Subject: Air cylinder for the roller throw-off on our offset presses

We need a double-acting air cylinder as a replacement part for one family of our offset presses, 1,500 a year. It throws a roller lever between two end positions. Too little travel leaves the roller touching, and too much strains the linkage, so the stroke must be 25 mm, never less and at most 1 mm more at any supply pressure.

The air is dry and unoiled, normally at 5 bar. The supply's safety valve opens at 10 bar, and every cylinder must stand a 15 bar proof test. At 5 bar we need at least 550 N out and 450 N back, after friction. The lever feels like 4 kg at the rod and moves at up to 0.5 m/s. It also pushes the rod's tip sideways with up to 40 N.

Some presses hold the cylinder at the front and others at the back, with four M6 screws on a 42 mm square. Each screw needs at least 6 mm of thread. The front bracket is 12 mm plate with a 30 H11 centring hole, through which the rod works. Our clevis is M12 x 1.75 and needs 12 mm of thread beyond its lock nut. The fitter must be able to hold the rod with a spanner while he locks it. The hoses come from one side and have G1/4 fittings to ISO 1179-1.

With the rod in, there is room for 175 mm of length, thread included, and a body 62 mm square, without the hose fittings. One man holds it up with one hand while he starts the screws, so please stay below 0.85 kg. The press room has paper dust and ink mist, at 5 to 50 °C. Our mechanics want to renew the seals with hand tools.

This is a middle-priced product: cost matters, but a stopped press costs more. You are a machining shop, and this volume won't repay a large die. Small, simple tools are acceptable. One fitter should be able to assemble it at a bench.

**Design reasoning**

**What the brief comes down to**

The hard parts are the short stroke with firm ends, and mounting screws whose 42 mm square lies just where the body has to be held together. The pressure cases are 5 bar for work, 10 bar for strength and stops, and 15 bar for proof. The moving mass is 4 kg plus about 0.2 kg of rod and piston, so a stop takes ½ × 4.2 × 0.5² = 0.53 J. I size the stops for 0.7 J.

**Design decisions**

1. **A 40 mm bore and a 16 mm rod.** At 5 bar a 40 mm bore pushes 0.5 × 1,257 mm² = 628 N, and with a 16 mm rod it pulls 528 N. With a tenth off for seal friction, 565 N and 475 N remain. A 32 mm bore gives only 402 N. A 50 mm bore in 55 mm tube reaches 27.5 mm from the axis, where it would run into rods on the 42 mm square. A 20 mm rod would leave 424 N of pull after friction, and a 12 mm rod would have no shoulder behind its M12 thread.

2. **Tie rods on the mounting axes.** A round barrel stands between two square caps, clamped by four tie rods. The barrel could instead be screwed into the caps, but then the thread starts would decide where the ports point, and both must face one way. Tie rods midway along the sides would leave the corners free for mounting, but one of them would cross the port. So each corner does both jobs. The corner centres are 29.7 mm from the axis, which leaves 4.5 mm between a 5.3 mm rod and the 45 mm barrel.

3. **Two threads in one hole.** The 23 mm rear cap is tapped M6 right through. The tie rod takes 11 mm from inside, and 12 mm stays free for a mounting screw. In front, a long sleeve nut sits in a counterbore. It takes 7 mm of tie rod from behind and leaves 8.5 mm of thread in front. Its hexagon socket is 6.1 mm across flats, so the M6 mounting screw passes through it.

4. **Preload far above the air's pull.** The sleeve nuts are tightened to 6.5 N·m, which gives about 6.5 / (0.2 × 0.006) = 5.4 kN each. Proof pressure puts only 1,885 / 4 = 471 N on each corner. A front mounting screw pulls against the nut's seating, so I limit it to 5 N·m, or 4.2 kN. In the 12 mm bracket, an M6 x 25 with a 1 mm washer reaches 12 mm into the cap, midway in the permitted 11 to 13 mm. The usual 1.6 mm washer would leave too little thread once tolerances are counted.

5. **Polyurethane stops, not air cushions.** A cushion that worked over 10 mm at each end would use up 20 of the 25 mm. Instead a polyurethane ring in each cap stands 2.5 mm proud of the metal. With a modulus of 30 to 45 MPa, its stiffness is about 1,800 to 2,700 N/mm. At 10 bar and 0.7 J the softer ring gives (1,257 + √(1,257² + 2 × 1,800 × 700)) / 1,800 = 1.8 mm, so the piston stays off the metal. The price is a stroke that grows with pressure.

6. **The length follows.** The piston is 20 mm long, and each end takes 6 mm of spigot and 2.5 mm of bumper. The barrel is therefore 25 + 20 + 17 = 62 mm. With caps, boss and rod end, the cylinder is 153 mm long with the rod in.

7. **Two bearings for the side load.** A PTFE-lined bush in the front cap and an acetal ring on the piston guide the rod without oiled air. With the rod out they are 38.5 mm apart, and the thread's tip is 73 mm beyond the bush's middle. The bush then carries 40 × 111.5 / 38.5 = 116 N, or 0.5 MPa over 16 x 15 mm. The piston's metal is 0.35 mm clear of the bore all round.

8. **Aluminium caps.** Each cap holds about 60 cm³, which is 0.16 kg in aluminium and 0.47 kg in steel. Two steel caps alone would weigh more than the whole cylinder may.

9. **A boss as long as the bracket is thick.** It is 29.9 mm across and 12 mm long, and it houses the rod seal. With the rod in, the spanner flats start 4.5 mm in front of it.

**How each piece is made**

- Caps, 6061-T6: sawn from square bar, turned, drilled and tapped, then anodised black. Die casting would need a large die and drafted sides. The pocket is 24 mm wide to admit a boring bar.
- Barrel, 6063-T6: sawn from honed, hard-anodised 40 x 45 tube. Only the ends are cut, with 20° lead-ins for the seals.
- Piston rod, C45: sawn from ground and chromed bar. Only the ends and flats are cut.
- Piston, 6061-T6: outside, grooves and bore are turned in one chucking so that they run true.
- Tie rods, C45: cut from drawn wire, threads rolled, zinc plated. Both ends are alike.
- Sleeve nuts, C10C: cold headed with the socket, pierced, tapped and nickel plated; 6,000 a year carry the small tool.
- Bumpers: moulded in a simple two-plate mould. A flat cut ring would have neither the snap bead nor the air notches.

**Bought parts**

- Two 36 x 2 O-rings for the barrel and one 10 x 1.5 for the piston, all nitrile and squeezed about a fifth
- Two 32 x 40 piston lip seals
- A split guide ring to ISO 10766
- A 16 x 24 rod seal with wiper, against dust and ink
- A 16 x 18 x 15 wrapped bush
- An M10 piston nut and a thin M12 rod nut

**Order of assembly**

1. Press the bush into the front cap from inside, and snap in the rod seal with its wiper outward.
2. Fit a bumper and an O-ring to each cap. Grease the seals, bush, rod and bore with PTFE grease for life.
3. Put the small O-ring and piston on the rod. Tighten the piston nut to 12 N·m with thread locker, then fit the piston's seals and guide ring.
4. Push the barrel onto the rear cap and ease the piston in.
5. Drive the tie rods into the rear cap with thread locker until their tips stand 71.5 ±0.2 mm above its face. Let the locker cure. This height shares out the thread at both ends, so torque must not set it.
6. Slide the front cap over the rod, with the ports in line and a thin fitting sleeve in the rod seal to keep it off the thread and flats.
7. Tighten the sleeve nuts crosswise, in steps, to 6.5 N·m. Stroke by hand, test under pressure and run on the rod nut.

**Check against the brief**

- Stroke 25 mm, +1/-0: **missed**. It is 25.0 mm at rest and about 25.4 to 25.6 mm at 5 bar, but 25.9 to 26.3 mm at 10 bar, where both bumpers give. A regulator near 5 bar cures that, but not the moment of a full-speed stop, when 628 N and 0.53 J press the softer bumper in by 1.2 mm. Before release the bumpers must be made stiffer, at the price of a harder stop, and slightly lower, since 25.0 mm at rest leaves nothing for a short barrel or a tall bumper, so that the stroke stays between 25 and 26 mm with all length tolerances, at 50 °C and after the polyurethane has taken its set. It must then be measured at rest, at 10 bar and in a full-speed stop. The model still has the present bumpers, with neither change made.
- Force at 5 bar: to be tested. It is 565 N out and 475 N back if friction takes a tenth.
- 10 bar and 15 bar proof: the barrel's hoop stress at proof is 1.5 × 40 / (2 × 2.5) = 12 MPa, and the clamping exceeds the air load more than tenfold. Each cylinder is still to be tested.
- 4 kg at 0.5 m/s: 0.53 J against 0.7 J. The bumpers' stiffness is assumed, so to be tested.
- 40 N sideways: met, with the rod out, at 0.5 MPa in the bush and about the same in the guide ring, where acetal bears some 10 MPa. At 0.5 m/s the bush sees 0.25 MPa·m/s of its usual 1.8, and the rod's 9.4 mm undercut bends at only 40 × 22 / 82 = 11 MPa.
- Mounting: met, with 8.5 mm of free thread in front, of which the M6 x 25 uses 7 mm against the 6 mm required, 12 mm behind, and a 29.9 mm boss for the 30 H11 hole.
- Rod end: met, with 13.8 mm of thread beyond the nut, and flats 14 mm across.
- Ports: met, G1/4, both on one side.
- Size: met, 153 mm long and 55 mm square, against 175 and 62 mm.
- Mass: met, 0.72 kg against 0.85 kg.
- Seal renewal: met. Once the rod nut is off, a 6 mm key frees the front cap, and the tie rods stay put. Only the piston's small O-ring also needs the locked piston nut undone, with two spanners. Refitting takes the fitting sleeve and a torque wrench.
- Dust, ink and temperature: to be tested.
- Bench assembly by one fitter: to be tested.
- Price: not costed.

**Weak spots that stay open**

- A front mounting screw tightened to 10 N·m pulls about 8.3 kN and lifts the sleeve nut. Fitting instructions with the 5 N·m limit, the screw length and the washer must therefore be packed with each cylinder. We still have to ask the customer whether the mechanics can keep to that limit; if not, the front screws need threads apart from the sleeve nuts.
- Preloads depend on thread friction, so the margin between nut and mounting screw needs a torque test. With a scatter of a quarter, the nut may hold only 4.1 kN while the screw pulls 5.2 kN, so the two torques must be set further apart before release.
- The cut ends and flats of the rod are bare steel and rely on oil. If they rust in the dust and ink test, they must be plated.

design.py (build123d, millimetres) builds the pieces and their assembly, and ends with product, the parts list, where each made piece names the folder of its shop programs. Its other words: bodies: what moves as one, the first standing still; joins: how the copies of a body hold; joints: a tree, each at 0 in the pose drawn; holds_by: the pair that keeps a setting, or hand, or load; flexible: thin and springy; stops: copies that meet at the end of a range; order: each copy with the way it comes from, and how far; show: about six seconds of the product at work; comes_out: pulls right out; part_of: the larger machine; yearly: how many are made in a year; spec: the ratings, loads, sizes and flows of such a product.

FILE: design.py
"""Double-acting tie-rod air cylinder, 40 bore x 25 stroke. Each piece is built along its own Z axis."""
import math

from build123d import *


BORE, STROKE = 40, 25
EDGE, SEAT_EDGE = 0.3, 0.2  # broken edges, smaller on the faces that carry the tie rods' pull
ROOT = 0.4  # radius in turned corners
LEAD, LEAD_ANGLE = 1.5, 20  # lead-ins that a seal passes
LEAD_SLOPE = math.tan(math.radians(LEAD_ANGLE))
LEAD_RISE = LEAD * LEAD_SLOPE
SQUEEZE, GROOVE_RATIO = 0.2, 1.35  # O-rings: share of the cord that is squeezed, groove width over cord

# Barrel, of 40 x 45 cylinder tube, sold honed to H9 and Ra 0.4 and hard anodised
BARREL_D, BARREL_L = 45, 62

# Both caps; z = 0 is the face that bears on the barrel
CAP_W, CAP_T, CAP_R, CAP_EDGE = 55, 23, 4, 0.4
TIE_PITCH = 42
SPIGOT_D, SPIGOT_L, SPIGOT_EDGE = BORE - 0.1, 6, 0.5
CAP_CORD, CAP_RING_ID = 2, 36  # O-ring 36 x 2
CAP_GROOVE_D, CAP_GROOVE_W = BORE - 2 * CAP_CORD * (1 - SQUEEZE), CAP_CORD * GROOVE_RATIO
CAP_GROOVE_Z = -4.5
POCKET_D, POCKET_Z = 24, 12.5  # air pocket round the rod or the piston nut
RECESS_D, RECESS_L, UNDERCUT_D, UNDERCUT_W = 32, 3, 33.5, 1.5  # seat of the bumper
RECESS_Z = RECESS_L - SPIGOT_L
PORT_D, PORT_PITCH, PORT_DRILL = 13.157, 1.337, 11.8  # ISO 1179-1 port G1/4, on the far side
PORT_Z, SPOT_D, SPOT_L = CAP_T / 2, 21, 0.5  # spot face for the fitting's seal
PORT_THREAD_L, PORT_DRILL_L = SPOT_L + 12, 17.2  # 12 of full thread; the drill opens into the pocket

# Front cap
BOSS_D, BOSS_L = 30 - 0.1, 12  # d11 pilot for a 30 H11 hole in the bracket
NOSE_Z = CAP_T + BOSS_L
MOUTH_D, MOUTH_L = 20, 1.5
GLAND_D, GLAND_W = 24, 4.5  # groove for a 16 x 24 rod seal
GLAND_Z = NOSE_Z - MOUTH_L - GLAND_W
BUSH_D, BUSH_L, BUSH_LEAD, BUSH_EDGE, BUSH_JOINT = 18, 15, 0.6, 0.2, 0.25  # ISO 3547 wrapped bush in an H7 seat
BUSH_BORE = 16.03  # middle of what it closes to in that seat
SEAT_LEAD = 1  # lead-in of that seat
THROAT_D = 16.6  # shoulder between bush and seal
COUNTERBORE_D = 10
TIE_HOLE_D, COUNTERBORE_L = 6.4, 20.5

# Tie rods, of cold-drawn wire and alike at both ends; each is a stud, set to height in the rear cap with its run-out clear of it
TIE_D, TIE_THREAD, TIE_THREAD_PITCH, RUN_OUT = 5.3, 6, 1, 1.5  # M6 rolled on wire, 6g once it is plated
TIE_THREAD_L, TIE_IN_NUT, TIE_TIP = 11, 7, 0.5
TIE_HEIGHT = BARREL_L + CAP_T - COUNTERBORE_L + TIE_IN_NUT  # +-0.2 from the rear cap's face to the tip
TIE_L = TIE_THREAD_L + TIE_HEIGHT

# Sleeve nuts, tightened to 6.5 N m; the M6 mounting screws reach 11 to 13 into the front cap and take 5 N m, so the nuts stay seated
SLEEVE_D, SOCKET_AF = COUNTERBORE_D - 0.3, 6.1  # for a 6 mm hexagon key
SLEEVE_L, SOCKET_L = 18.5, 3  # 8.5 of thread stays free

# Bumper, polyurethane of 95 Shore A: it stops 0.7 J on top of the thrust at 10 bar, and the piston stays clear of the spigot
BUMPER_PROUD, BUMPER_PLAY = 2.5, 0.1
BUMPER_D, BUMPER_H = RECESS_D - BUMPER_PLAY, RECESS_L + BUMPER_PROUD
BUMPER_DRAFT = BUMPER_H * math.tan(math.radians(1))
BEAD_D, BEAD_H, BEAD_LEAD = UNDERCUT_D - BUMPER_PLAY, UNDERCUT_W - BUMPER_PLAY, 1  # snaps into the cap
NOTCHES, NOTCH_W, NOTCH_H = 4, 3, 1  # let air across the face

# Piston; z = 0 is its back
PISTON_D, PISTON_BORE = BORE - 0.7, 10
PISTON_L = BARREL_L - STROKE - 2 * (SPIGOT_L + BUMPER_PROUD)
LAND, CUP_GROOVE_D, CUP_GROOVE_W, CUP_H = 2, 32, 4, 3.5  # for 40 x 32 lip seals
BAND_GROOVE_D, BAND_GROOVE_W = 36.9, 4  # ISO 10766 groove for a guide ring
BAND_T, BAND_W, BAND_GAP = 1.5, BAND_GROOVE_W - 0.2, 2
ROD_CORD = 1.5  # O-ring 10 x 1.5
RING_SEAT_D, RING_SEAT_L = PISTON_BORE + 2 * ROD_CORD * (1 - SQUEEZE), 2
LIP_PRESS = 0.3  # seals are drawn free: a lip that presses stands this far into its face

# Piston rod; z = 0 is the shoulder for the piston
ROD_SIZE = 16
ROD_D = ROD_SIZE - 0.03  # f7 bar, sold ground, hard chromed and polished to Ra 0.2
ROD_L = 79.5
FLATS_AF, FLATS_L = 14, 6.5
END_D, END_PITCH, END_L, END_TIP = 12, 1.75, 22, 1.2  # M12
END_RELIEF_D, END_RELIEF_W = 9.4, 2  # short undercut under the nut
JOURNAL_D, JOURNAL_L = PISTON_BORE - 0.03, PISTON_L - 4
STUD_D, STUD_PITCH, STUD_L, STUD_TIP = 10, 1.5, PISTON_L + 11, 1  # M10
STUD_RELIEF_D, STUD_RELIEF_W = 7.7, 3
RELIEF_R = 1  # root of both undercuts at the shoulder
ROD_NUT_AF, ROD_NUT_H = 19, 7  # DIN 936 M12
PISTON_NUT_AF, PISTON_NUT_H = 16, 8.4  # ISO 4032 M10, tightened to 12 N m with thread locker
ROD_TURN, NUT_TURN = -10, 10

# Places along the cylinder, from the back of the rear cap
AXIS_Z = CAP_W / 2
FRONT_X = CAP_T + BARREL_L
PISTON_X = CAP_T + SPIGOT_L + BUMPER_PROUD
ROD_X = PISTON_X + PISTON_L

BASE = (Align.CENTER, Align.CENTER, Align.MIN)


def ring(inside, outside, start, length):
    """A plain ring along Z: the shape of a groove."""
    with BuildPart() as part:
        with BuildSketch(Plane.XY.offset(start)):
            Circle(outside / 2)
            Circle(inside / 2, mode=Mode.SUBTRACT)
        extrude(amount=length)
    return part.part


def rim(part, d, z):
    """The round edges of that diameter at that height."""
    circles = part.edges().filter_by(GeomType.CIRCLE)
    return circles.filter_by(lambda e: abs(2 * e.radius - d) < 0.001 and abs(e.center().Z - z) < 0.001)


def make_cap_body():
    """What both caps share: block, spigot, bumper seat, air pocket and port."""
    with BuildPart() as cap:
        with BuildSketch():
            RectangleRounded(CAP_W, CAP_W, CAP_R)
        extrude(amount=CAP_T)
        chamfer(cap.faces().filter_by(Axis.Z).edges(), CAP_EDGE)
        with BuildSketch():
            Circle(SPIGOT_D / 2)
        extrude(amount=-SPIGOT_L)
        chamfer(rim(cap, SPIGOT_D, -SPIGOT_L), SPIGOT_EDGE)
        fillet(rim(cap, SPIGOT_D, 0), ROOT)
        add(ring(CAP_GROOVE_D, BORE, CAP_GROOVE_Z, CAP_GROOVE_W), mode=Mode.SUBTRACT)
        with Locations(Plane.XY.offset(-SPIGOT_L).reverse()):
            CounterBoreHole(POCKET_D / 2, RECESS_D / 2, RECESS_L, SPIGOT_L + POCKET_Z)
        add(ring(POCKET_D, UNDERCUT_D, RECESS_Z, -UNDERCUT_W), mode=Mode.SUBTRACT)
        chamfer(rim(cap, RECESS_D, -SPIGOT_L), EDGE)
        with BuildSketch(Plane((0, CAP_W / 2, PORT_Z), x_dir=(1, 0, 0), z_dir=(0, 0, -1))):  # port, by depth
            Polygon((0, 0), (SPOT_D / 2, 0), (SPOT_D / 2, SPOT_L), (PORT_D / 2 + EDGE, SPOT_L), (PORT_D / 2, SPOT_L + EDGE),
                    (PORT_D / 2, PORT_THREAD_L), (PORT_DRILL / 2, PORT_THREAD_L), (PORT_DRILL / 2, PORT_DRILL_L), (0, PORT_DRILL_L), align=None)
        revolve(axis=Axis((0, 0, PORT_Z), (0, 1, 0)), mode=Mode.SUBTRACT)
    return cap.part


def make_rear_cap():
    with BuildPart() as cap:
        add(make_cap_body())
        for face in Plane.XY.reverse(), Plane.XY.offset(CAP_T):  # M6 right through: tie rods inside, mounting screws outside
            with Locations(face), GridLocations(TIE_PITCH, TIE_PITCH, 2, 2):
                CounterSinkHole(TIE_THREAD / 2, TIE_THREAD / 2 + EDGE, CAP_T, 90)
    return cap.part


def make_front_cap():
    with BuildPart() as cap:
        add(make_cap_body())
        with BuildSketch(Plane.XY.offset(CAP_T)):
            Circle(BOSS_D / 2)
        extrude(amount=BOSS_L)
        fillet(rim(cap, BOSS_D, CAP_T), ROOT)
        with Locations((0, 0, NOSE_Z)):
            CounterBoreHole(THROAT_D / 2, MOUTH_D / 2, MOUTH_L)
        add(ring(ROD_SIZE, GLAND_D, GLAND_Z, GLAND_W), mode=Mode.SUBTRACT)
        add(ring(ROD_SIZE, BUSH_D, POCKET_Z, BUSH_L), mode=Mode.SUBTRACT)
        with Locations((0, 0, POCKET_Z)):
            Cone(BUSH_D / 2 + SEAT_LEAD * LEAD_SLOPE, BUSH_D / 2, SEAT_LEAD, align=BASE, mode=Mode.SUBTRACT)
        with Locations((0, 0, CAP_T)), GridLocations(TIE_PITCH, TIE_PITCH, 2, 2):
            CounterBoreHole(TIE_HOLE_D / 2, COUNTERBORE_D / 2, COUNTERBORE_L)
        for d, z in (BOSS_D, NOSE_Z), (MOUTH_D, NOSE_Z), (COUNTERBORE_D, CAP_T), (TIE_HOLE_D, 0):
            chamfer(rim(cap, d, z), EDGE)
    return cap.part


def make_barrel():
    with BuildPart() as barrel:
        with BuildSketch(Plane.XZ):
            Polygon((BORE / 2 + LEAD_RISE, 0), (BARREL_D / 2, 0), (BARREL_D / 2, BARREL_L), (BORE / 2 + LEAD_RISE, BARREL_L),
                    (BORE / 2, BARREL_L - LEAD), (BORE / 2, LEAD), align=None)
        revolve(axis=Axis.Z)
        chamfer(rim(barrel, BARREL_D, 0) + rim(barrel, BARREL_D, BARREL_L), SEAT_EDGE)
    return barrel.part


def make_piston():
    with BuildPart() as piston:
        Cylinder(PISTON_D / 2, PISTON_L, align=BASE)
        with Locations((0, 0, PISTON_L)):
            CounterBoreHole(PISTON_BORE / 2, RING_SEAT_D / 2, RING_SEAT_L)
        for d, z in (PISTON_D, 0), (PISTON_D, PISTON_L), (PISTON_BORE, 0), (RING_SEAT_D, PISTON_L):
            chamfer(rim(piston, d, z), EDGE)
        for z in LAND, PISTON_L - LAND - CUP_GROOVE_W:
            add(ring(CUP_GROOVE_D, BORE, z, CUP_GROOVE_W), mode=Mode.SUBTRACT)
        add(ring(BAND_GROOVE_D, BORE, (PISTON_L - BAND_GROOVE_W) / 2, BAND_GROOVE_W), mode=Mode.SUBTRACT)
    return piston.part


def make_piston_rod():
    with BuildPart() as rod:
        with BuildSketch(Plane.XZ):
            Polygon((0, -STUD_L), (STUD_D / 2, -STUD_L), (STUD_D / 2, -JOURNAL_L), (JOURNAL_D / 2, -JOURNAL_L), (JOURNAL_D / 2, 0),
                    (ROD_D / 2, 0), (ROD_D / 2, ROD_L - LEAD), (ROD_D / 2 - LEAD_RISE, ROD_L),
                    (END_D / 2, ROD_L), (END_D / 2, ROD_L + END_L), (0, ROD_L + END_L), align=None)
        revolve(axis=Axis.Z)
        for d, z, width in (STUD_RELIEF_D, -JOURNAL_L, -STUD_RELIEF_W), (END_RELIEF_D, ROD_L, END_RELIEF_W):
            add(ring(d, ROD_SIZE, z, width), mode=Mode.SUBTRACT)
            fillet(rim(rod, d, z), RELIEF_R)
        chamfer(rim(rod, STUD_D, -STUD_L), STUD_TIP)
        chamfer(rim(rod, END_D, ROD_L + END_L), END_TIP)
        chamfer(rim(rod, ROD_D, 0), EDGE)
        with BuildSketch(Plane.XY.offset(ROD_L)):  # four spanner flats
            Circle(ROD_SIZE)
            Rectangle(FLATS_AF, FLATS_AF, mode=Mode.SUBTRACT)
        extrude(amount=-FLATS_L, mode=Mode.SUBTRACT)
    return rod.part


def make_tie_rod():
    with BuildPart() as rod:
        with BuildSketch(Plane.XZ):
            Polygon((0, 0), (TIE_THREAD / 2, 0), (TIE_THREAD / 2, TIE_THREAD_L), (TIE_D / 2, TIE_THREAD_L + RUN_OUT),
                    (TIE_D / 2, TIE_L / 2), (0, TIE_L / 2), align=None)
        revolve(axis=Axis.Z)
        mirror(about=Plane.XY.offset(TIE_L / 2))
        chamfer(rim(rod, TIE_THREAD, 0) + rim(rod, TIE_THREAD, TIE_L), TIE_TIP)
    return rod.part


def make_sleeve_nut():
    """Takes the tie rod from behind and an M6 mounting screw from the front."""
    with BuildPart() as nut:
        Cylinder(SLEEVE_D / 2, SLEEVE_L, align=BASE)
        chamfer(nut.edges().filter_by(GeomType.CIRCLE), SEAT_EDGE)
        with Locations(Plane.XY.reverse()):
            CounterSinkHole(TIE_THREAD / 2, TIE_HOLE_D / 2, SLEEVE_L, 90)
        with BuildSketch(Plane.XY.offset(SLEEVE_L)):
            RegularPolygon(SOCKET_AF / 2, 6, major_radius=False)
        extrude(amount=-SOCKET_L, mode=Mode.SUBTRACT)
    return nut.part


def make_bumper():
    bore, side, bead = POCKET_D / 2, BUMPER_D / 2, BEAD_D / 2
    with BuildPart() as bumper:
        with BuildSketch(Plane.XZ):
            Polygon((bore + BUMPER_DRAFT, 0), (side, 0), (bead, BEAD_LEAD), (bead, BEAD_H), (side, BEAD_H),
                    (side - BUMPER_DRAFT, BUMPER_H), (bore, BUMPER_H), align=None)
        revolve(axis=Axis.Z)
        with BuildSketch(Plane.XY.offset(BUMPER_H)):
            with PolarLocations((bore + side) / 2, NOTCHES):
                Rectangle(BUMPER_D - POCKET_D, NOTCH_W)
        extrude(amount=-NOTCH_H, mode=Mode.SUBTRACT)
    return bumper.part


# Bought parts

def make_wear_ring():
    with BuildPart() as band:
        add(ring(BAND_GROOVE_D, BAND_GROOVE_D + 2 * BAND_T, 0, BAND_W))
        with Locations((-BORE / 2, 0, 0)):  # split, to spring over the piston
            Box(BORE / 2, BAND_GAP, BAND_W, align=BASE, mode=Mode.SUBTRACT)
    return band.part


def make_lip_seal(inside, outside, height):
    """A U-cup with its heel on z = 0 and its lips toward +Z."""
    r0, r1, mid, lip = inside / 2, outside / 2, (inside + outside) / 4, (outside - inside) / 8
    with BuildPart() as seal:
        with BuildSketch(Plane.XZ):
            Polygon((r0, 0), (r1 - LIP_PRESS, 0), (r1 - LIP_PRESS, height / 3), (r1 + LIP_PRESS, height), (r1 - lip, height),
                    (mid, height / 2), (r0 + lip, height), (r0 - LIP_PRESS, height), (r0, height / 3), align=None)
        revolve(axis=Axis.Z)
    return seal.part


def make_rod_seal():
    """A U-cup toward the pressure, with a wiper lip on its heel that reaches the end of the boss."""
    r = ROD_SIZE / 2
    with BuildPart() as seal:
        add(make_lip_seal(ROD_SIZE, GLAND_D, GLAND_W - 0.5))
        with BuildSketch(Plane.XZ):
            Polygon((r + 0.5, 0), (r - 0.1, -MOUTH_L), (r + 0.7, -MOUTH_L), (MOUTH_D / 2 - EDGE, 0), align=None)
        revolve(axis=Axis.Z)
    return seal.part


def make_o_ring(inside, cord):
    with BuildPart() as o_ring:
        Torus((inside + cord) / 2, cord / 2)
    return o_ring.part


def make_bush():
    """Drawn as fitted: it is sold oversize and takes its size from the seat."""
    with BuildPart() as bush:
        Cylinder(BUSH_D / 2, BUSH_L, align=BASE)
        chamfer(bush.edges().filter_by(GeomType.CIRCLE), BUSH_LEAD, BUSH_LEAD * LEAD_SLOPE, reference=bush.faces().filter_by(GeomType.CYLINDER)[0])
        Hole(BUSH_BORE / 2)
        chamfer(rim(bush, BUSH_BORE, 0) + rim(bush, BUSH_BORE, BUSH_L), BUSH_EDGE)
        with Locations((0, -BUSH_D / 2, 0)):
            Box(BUSH_JOINT, BUSH_D, BUSH_L, align=BASE, mode=Mode.SUBTRACT)
    return bush.part


def make_nut(thread, flats, height):
    slope = (flats / 2) * math.tan(math.radians(30))
    with BuildPart() as nut:
        with BuildSketch():
            RegularPolygon(flats / 2, 6, major_radius=False)
        extrude(amount=height)
        with BuildSketch(Plane.XZ):  # corners turned off at 30 degrees
            for face, way in (0, 1), (height, -1):
                Polygon((flats / 2 - EDGE, face), (flats - EDGE, face), (flats - EDGE, face + way * slope), align=None)
        revolve(axis=Axis.Z, mode=Mode.SUBTRACT)
        Hole(thread / 2)
        chamfer(rim(nut, thread, 0) + rim(nut, thread, height), EDGE)
    return nut.part


def forward(x, y=0, z=0, turn=0):
    """A place beside the cylinder's axis, with the piece's Z toward the rod end."""
    return Location((x, y, AXIS_Z + z)) * Rot(turn, 0, 0) * Rot(0, 90, 0)


def backward(x):
    """A place on the cylinder's axis, with the piece's Z toward the rear cap."""
    return Location((x, 0, AXIS_Z)) * Rot(0, -90, 0)


CORNERS = [(y * TIE_PITCH / 2, z * TIE_PITCH / 2) for y in (-1, 1) for z in (-1, 1)]

if __name__ == "__main__":
    tie_rod, sleeve_nut, bumper = make_tie_rod(), make_sleeve_nut(), make_bumper()
    cap_ring, piston_seal = make_o_ring(CAP_RING_ID, CAP_CORD), make_lip_seal(CUP_GROOVE_D, BORE, CUP_H)
    ring_z = CAP_GROOVE_Z + CAP_GROOVE_W / 2
    assembly = Compound(children=[
        backward(CAP_T) * make_rear_cap(),  # Rear cap-1
        forward(FRONT_X) * make_front_cap(),  # Front cap-1
        forward(CAP_T) * make_barrel(),  # Barrel-1
        *[forward(CAP_T - TIE_THREAD_L, y, z) * tie_rod for y, z in CORNERS],  # Tie rod
        *[forward(FRONT_X + CAP_T - COUNTERBORE_L, y, z) * sleeve_nut for y, z in CORNERS],  # Sleeve nut
        backward(CAP_T - ring_z) * cap_ring,  # Barrel O-ring-1
        forward(FRONT_X + ring_z) * cap_ring,  # Barrel O-ring-2
        forward(CAP_T - RECESS_Z) * bumper,  # Bumper-1
        backward(FRONT_X + RECESS_Z) * bumper,  # Bumper-2
        forward(FRONT_X + POCKET_Z) * make_bush(),  # Rod bush-1
        backward(FRONT_X + GLAND_Z + GLAND_W) * make_rod_seal(),  # Rod seal-1
        forward(ROD_X, turn=ROD_TURN) * make_piston_rod(),  # Piston rod-1
        forward(PISTON_X) * make_piston(),  # Piston-1
        forward(ROD_X - RING_SEAT_L / 2) * make_o_ring(PISTON_BORE, ROD_CORD),  # Piston O-ring-1
        backward(PISTON_X + LAND + CUP_GROOVE_W) * piston_seal,  # Piston seal-1
        forward(ROD_X - LAND - CUP_GROOVE_W) * piston_seal,  # Piston seal-2
        forward(PISTON_X + (PISTON_L - BAND_W) / 2) * make_wear_ring(),  # Wear ring-1
        backward(PISTON_X) * make_nut(STUD_D, PISTON_NUT_AF, PISTON_NUT_H),  # Piston nut-1
        forward(ROD_X + ROD_L, turn=NUT_TURN) * make_nut(END_D, ROD_NUT_AF, ROD_NUT_H),  # Rod nut-1
    ])


def thread(male, d, pitch, start, end, x=0, y=0):
    return {"male": male, "d": d, "pitch": pitch, "from": [x, y, start], "to": [x, y, end]}


AHEAD, BEHIND = [1, 0, 0], [-1, 0, 0]
PORT_Y = CAP_W / 2 - 2
WORKING_BAR, RATED_BAR, PISTON_AREA = 5, 10, math.pi * BORE ** 2 / 4

product = {
    "name": "Tie-rod air cylinder 40 x 25",
    "yearly": 1500,
    "part_of": "offset printing press",

    "pieces": {
        "Rear cap": {"folder": "rear_cap", "material": "aluminium 6061-T6", "finish": "black anodised",
                     "threads": [thread(False, TIE_THREAD, TIE_THREAD_PITCH, 0, CAP_T, x, y) for x, y in CORNERS]},
        "Front cap": {"folder": "front_cap", "material": "aluminium 6061-T6", "finish": "black anodised"},
        "Barrel": {"folder": "barrel", "material": "aluminium 6063-T6", "finish": "anodised aluminium"},
        "Tie rod": {"folder": "tie_rod", "material": "steel C45", "finish": "zinc steel",
                    "threads": [thread(True, TIE_THREAD, TIE_THREAD_PITCH, 0, TIE_THREAD_L),
                                thread(True, TIE_THREAD, TIE_THREAD_PITCH, TIE_L - TIE_THREAD_L, TIE_L)]},
        "Sleeve nut": {"folder": "sleeve_nut", "material": "cold-heading steel C10C", "finish": "nickel",
                       "threads": [thread(False, TIE_THREAD, TIE_THREAD_PITCH, 0, SLEEVE_L - SOCKET_L)]},
        "Piston rod": {"folder": "piston_rod", "material": "steel C45", "finish": "chrome",  # the cut ends and flats are oiled bare steel
                       "threads": [thread(True, END_D, END_PITCH, ROD_L + END_RELIEF_W, ROD_L + END_L),
                                   thread(True, STUD_D, STUD_PITCH, -STUD_L, -JOURNAL_L - STUD_RELIEF_W)]},
        "Piston": {"folder": "piston", "material": "aluminium 6061-T6", "finish": "aluminium"},
        "Bumper": {"folder": "bumper", "material": "TPU", "finish": "#c89b3c plastic"},
        "Barrel O-ring": {"bought": "ORING 36x2", "material": "rubber NBR"},
        "Piston O-ring": {"bought": "ORING 10x1.5", "material": "rubber NBR"},
        "Piston seal": {"bought": "pneumatic piston lip seal 32 x 40 x 3.5, NBR u-cup, 16 bar", "material": "rubber NBR",
                        "finish": "black rubber", "grams": 1.4},
        "Wear ring": {"bought": "split piston guide ring 36.9 x 40 x 4, ISO 10766", "material": "acetal (POM)",
                      "finish": "white plastic", "grams": 1, "flexible": True},
        "Rod seal": {"bought": "pneumatic rod seal with wiper 16 x 24 x 5.5, NBR u-cup, 16 bar", "material": "rubber NBR",
                     "finish": "black rubber", "grams": 1.1},
        "Rod bush": {"bought": "wrapped composite bush 16 x 18 x 15", "finish": "tin-plated steel", "grams": 6,
                     "material": "mild steel strip with sintered bronze and PTFE lining"},
        "Piston nut": {"bought": "ISO4032 M10"},
        "Rod nut": {"bought": "thin hexagon nut DIN 936 M12", "material": "steel", "finish": "nickel", "grams": 11,
                    "threads": [thread(False, END_D, END_PITCH, 0, ROD_NUT_H)]},
    },
    "bodies": {
        "body": ["Rear cap-1"],
        "rings": ["Wear ring-1", "Piston seal-1", "Piston seal-2"],
        "rod": ["Piston rod-1", "Piston-1", "Piston O-ring-1", "Piston nut-1"],
        "nut": ["Rod nut-1"],
    },
    "joins": [["Rod bush-1", "Front cap-1", "press"], ["Bumper-1", "Rear cap-1", "snap"], ["Bumper-2", "Front cap-1", "snap"]],
    "joints": [
        {"name": "stroke", "type": "slide", "on": "body", "moves": "rings", "at": [ROD_X, 0, AXIS_Z], "axis": AHEAD,
         "range": [0, STROKE], "holds_by": "load"},  # air drives it both ways
        {"name": "rod turn", "type": "hinge", "on": "rings", "moves": "rod", "at": [ROD_X, 0, AXIS_Z],
         "axis": AHEAD},  # free all round; the rings may also turn with the piston
        {"name": "lock nut", "type": "screw", "on": "rod", "moves": "nut", "at": [ROD_X + ROD_L, 0, AXIS_Z], "axis": AHEAD,
         "pitch": END_PITCH, "range": [0, 360 * END_L / END_PITCH], "comes_out": True,
         "holds_by": ["Rod nut-1", "Piston rod-1"]},  # tight on the shoulder as sold, on the clevis in use
    ],
    "stops": [{"joint": "stroke", "at": 0, "between": ["Piston-1", "Bumper-1"]},
              {"joint": "stroke", "at": STROKE, "between": ["Piston-1", "Bumper-2"]},
              {"joint": "lock nut", "at": 0, "between": ["Rod nut-1", "Piston rod-1"]}],
    "order": [  # bore, rod, bush and all seals get a film of PTFE grease for life as they go in
        {"put": ["Rear cap-1"]},
        {"put": ["Bumper-1", "Barrel O-ring-1"], "from": AHEAD, "travel": 15},
        {"put": ["Barrel-1"], "from": AHEAD, "travel": 15},
        {"group": "piston", "steps": [
            {"put": ["Piston rod-1"]},
            {"put": ["Piston O-ring-1"], "from": BEHIND, "travel": 40},
            {"put": ["Piston-1"], "from": BEHIND, "travel": 40},
            {"put": ["Piston nut-1"], "from": BEHIND, "travel": 15},
            {"put": ["Piston seal-2"], "from": BEHIND, "travel": 35},
            {"put": ["Wear ring-1"], "from": BEHIND, "travel": 30},
            {"put": ["Piston seal-1"], "from": BEHIND, "travel": 25}]},
        {"put": ["@piston"], "from": AHEAD, "travel": 70},
        # a stud driver with a depth stop lets go at TIE_HEIGHT; high-strength thread locker cures before the nuts go on
        {"put": [f"Tie rod-{n}" for n in range(1, 5)], "from": AHEAD, "travel": 20},
        {"group": "head", "steps": [
            {"put": ["Front cap-1"]},
            {"put": ["Rod bush-1"], "from": BEHIND, "travel": 40},
            {"put": ["Rod seal-1"], "from": AHEAD, "travel": 15},  # folded to pass the mouth
            {"put": ["Bumper-2", "Barrel O-ring-2"], "from": BEHIND, "travel": 15}]},
        {"put": ["@head"], "from": AHEAD, "travel": 80},  # a fitting sleeve keeps the seal off the thread and the flats
        {"put": [f"Sleeve nut-{n}" for n in range(1, 5)], "from": AHEAD, "travel": 25},  # crosswise, in steps
        {"put": ["Rod nut-1"], "from": AHEAD, "travel": 25},
    ],
    "show": [{"move": {"stroke": STROKE}, "seconds": 1.5}, {"move": {"stroke": 0}, "seconds": 1.5},
             {"move": {"stroke": STROKE}, "seconds": 1.5}, {"move": {"stroke": 0}, "seconds": 1.5}],
    "spec": {
        "size": [ROD_X + ROD_L + END_L, CAP_W, CAP_W],
        "grams": 720,
        "mates": [["Rear cap-1", "G1/4"], ["Front cap-1", "G1/4"], ["Piston rod-1", "M12"],
                  ["Rear cap-1", "M6"], ["Rear cap-1", f"holes {TIE_PITCH}"], ["Sleeve nut-1", "M6"]],
        "loads": [{"in": "Barrel-1", "bar": RATED_BAR}, {"joint": "stroke", "newtons": RATED_BAR * PISTON_AREA / 10}],
        "work": [{"drive": "stroke", "by": "fluid", "out": "stroke", "travel": STROKE,
                  "newtons": WORKING_BAR * PISTON_AREA / 10, "rated": RATED_BAR * PISTON_AREA / 10}],
        "flows": [{"of": "air", "bar": RATED_BAR, "bore": 4, "open": {"stroke": STROKE},
                   "in": [CAP_T - PORT_Z, PORT_Y, AXIS_Z], "out": [PISTON_X + STROKE / 2, BORE / 3, AXIS_Z]},
                  {"of": "air", "bar": RATED_BAR, "bore": 4, "open": {"stroke": 0},
                   "in": [FRONT_X + PORT_Z, PORT_Y, AXIS_Z], "out": [ROD_X + STROKE / 2, BORE / 3, AXIS_Z]}],
    },
}
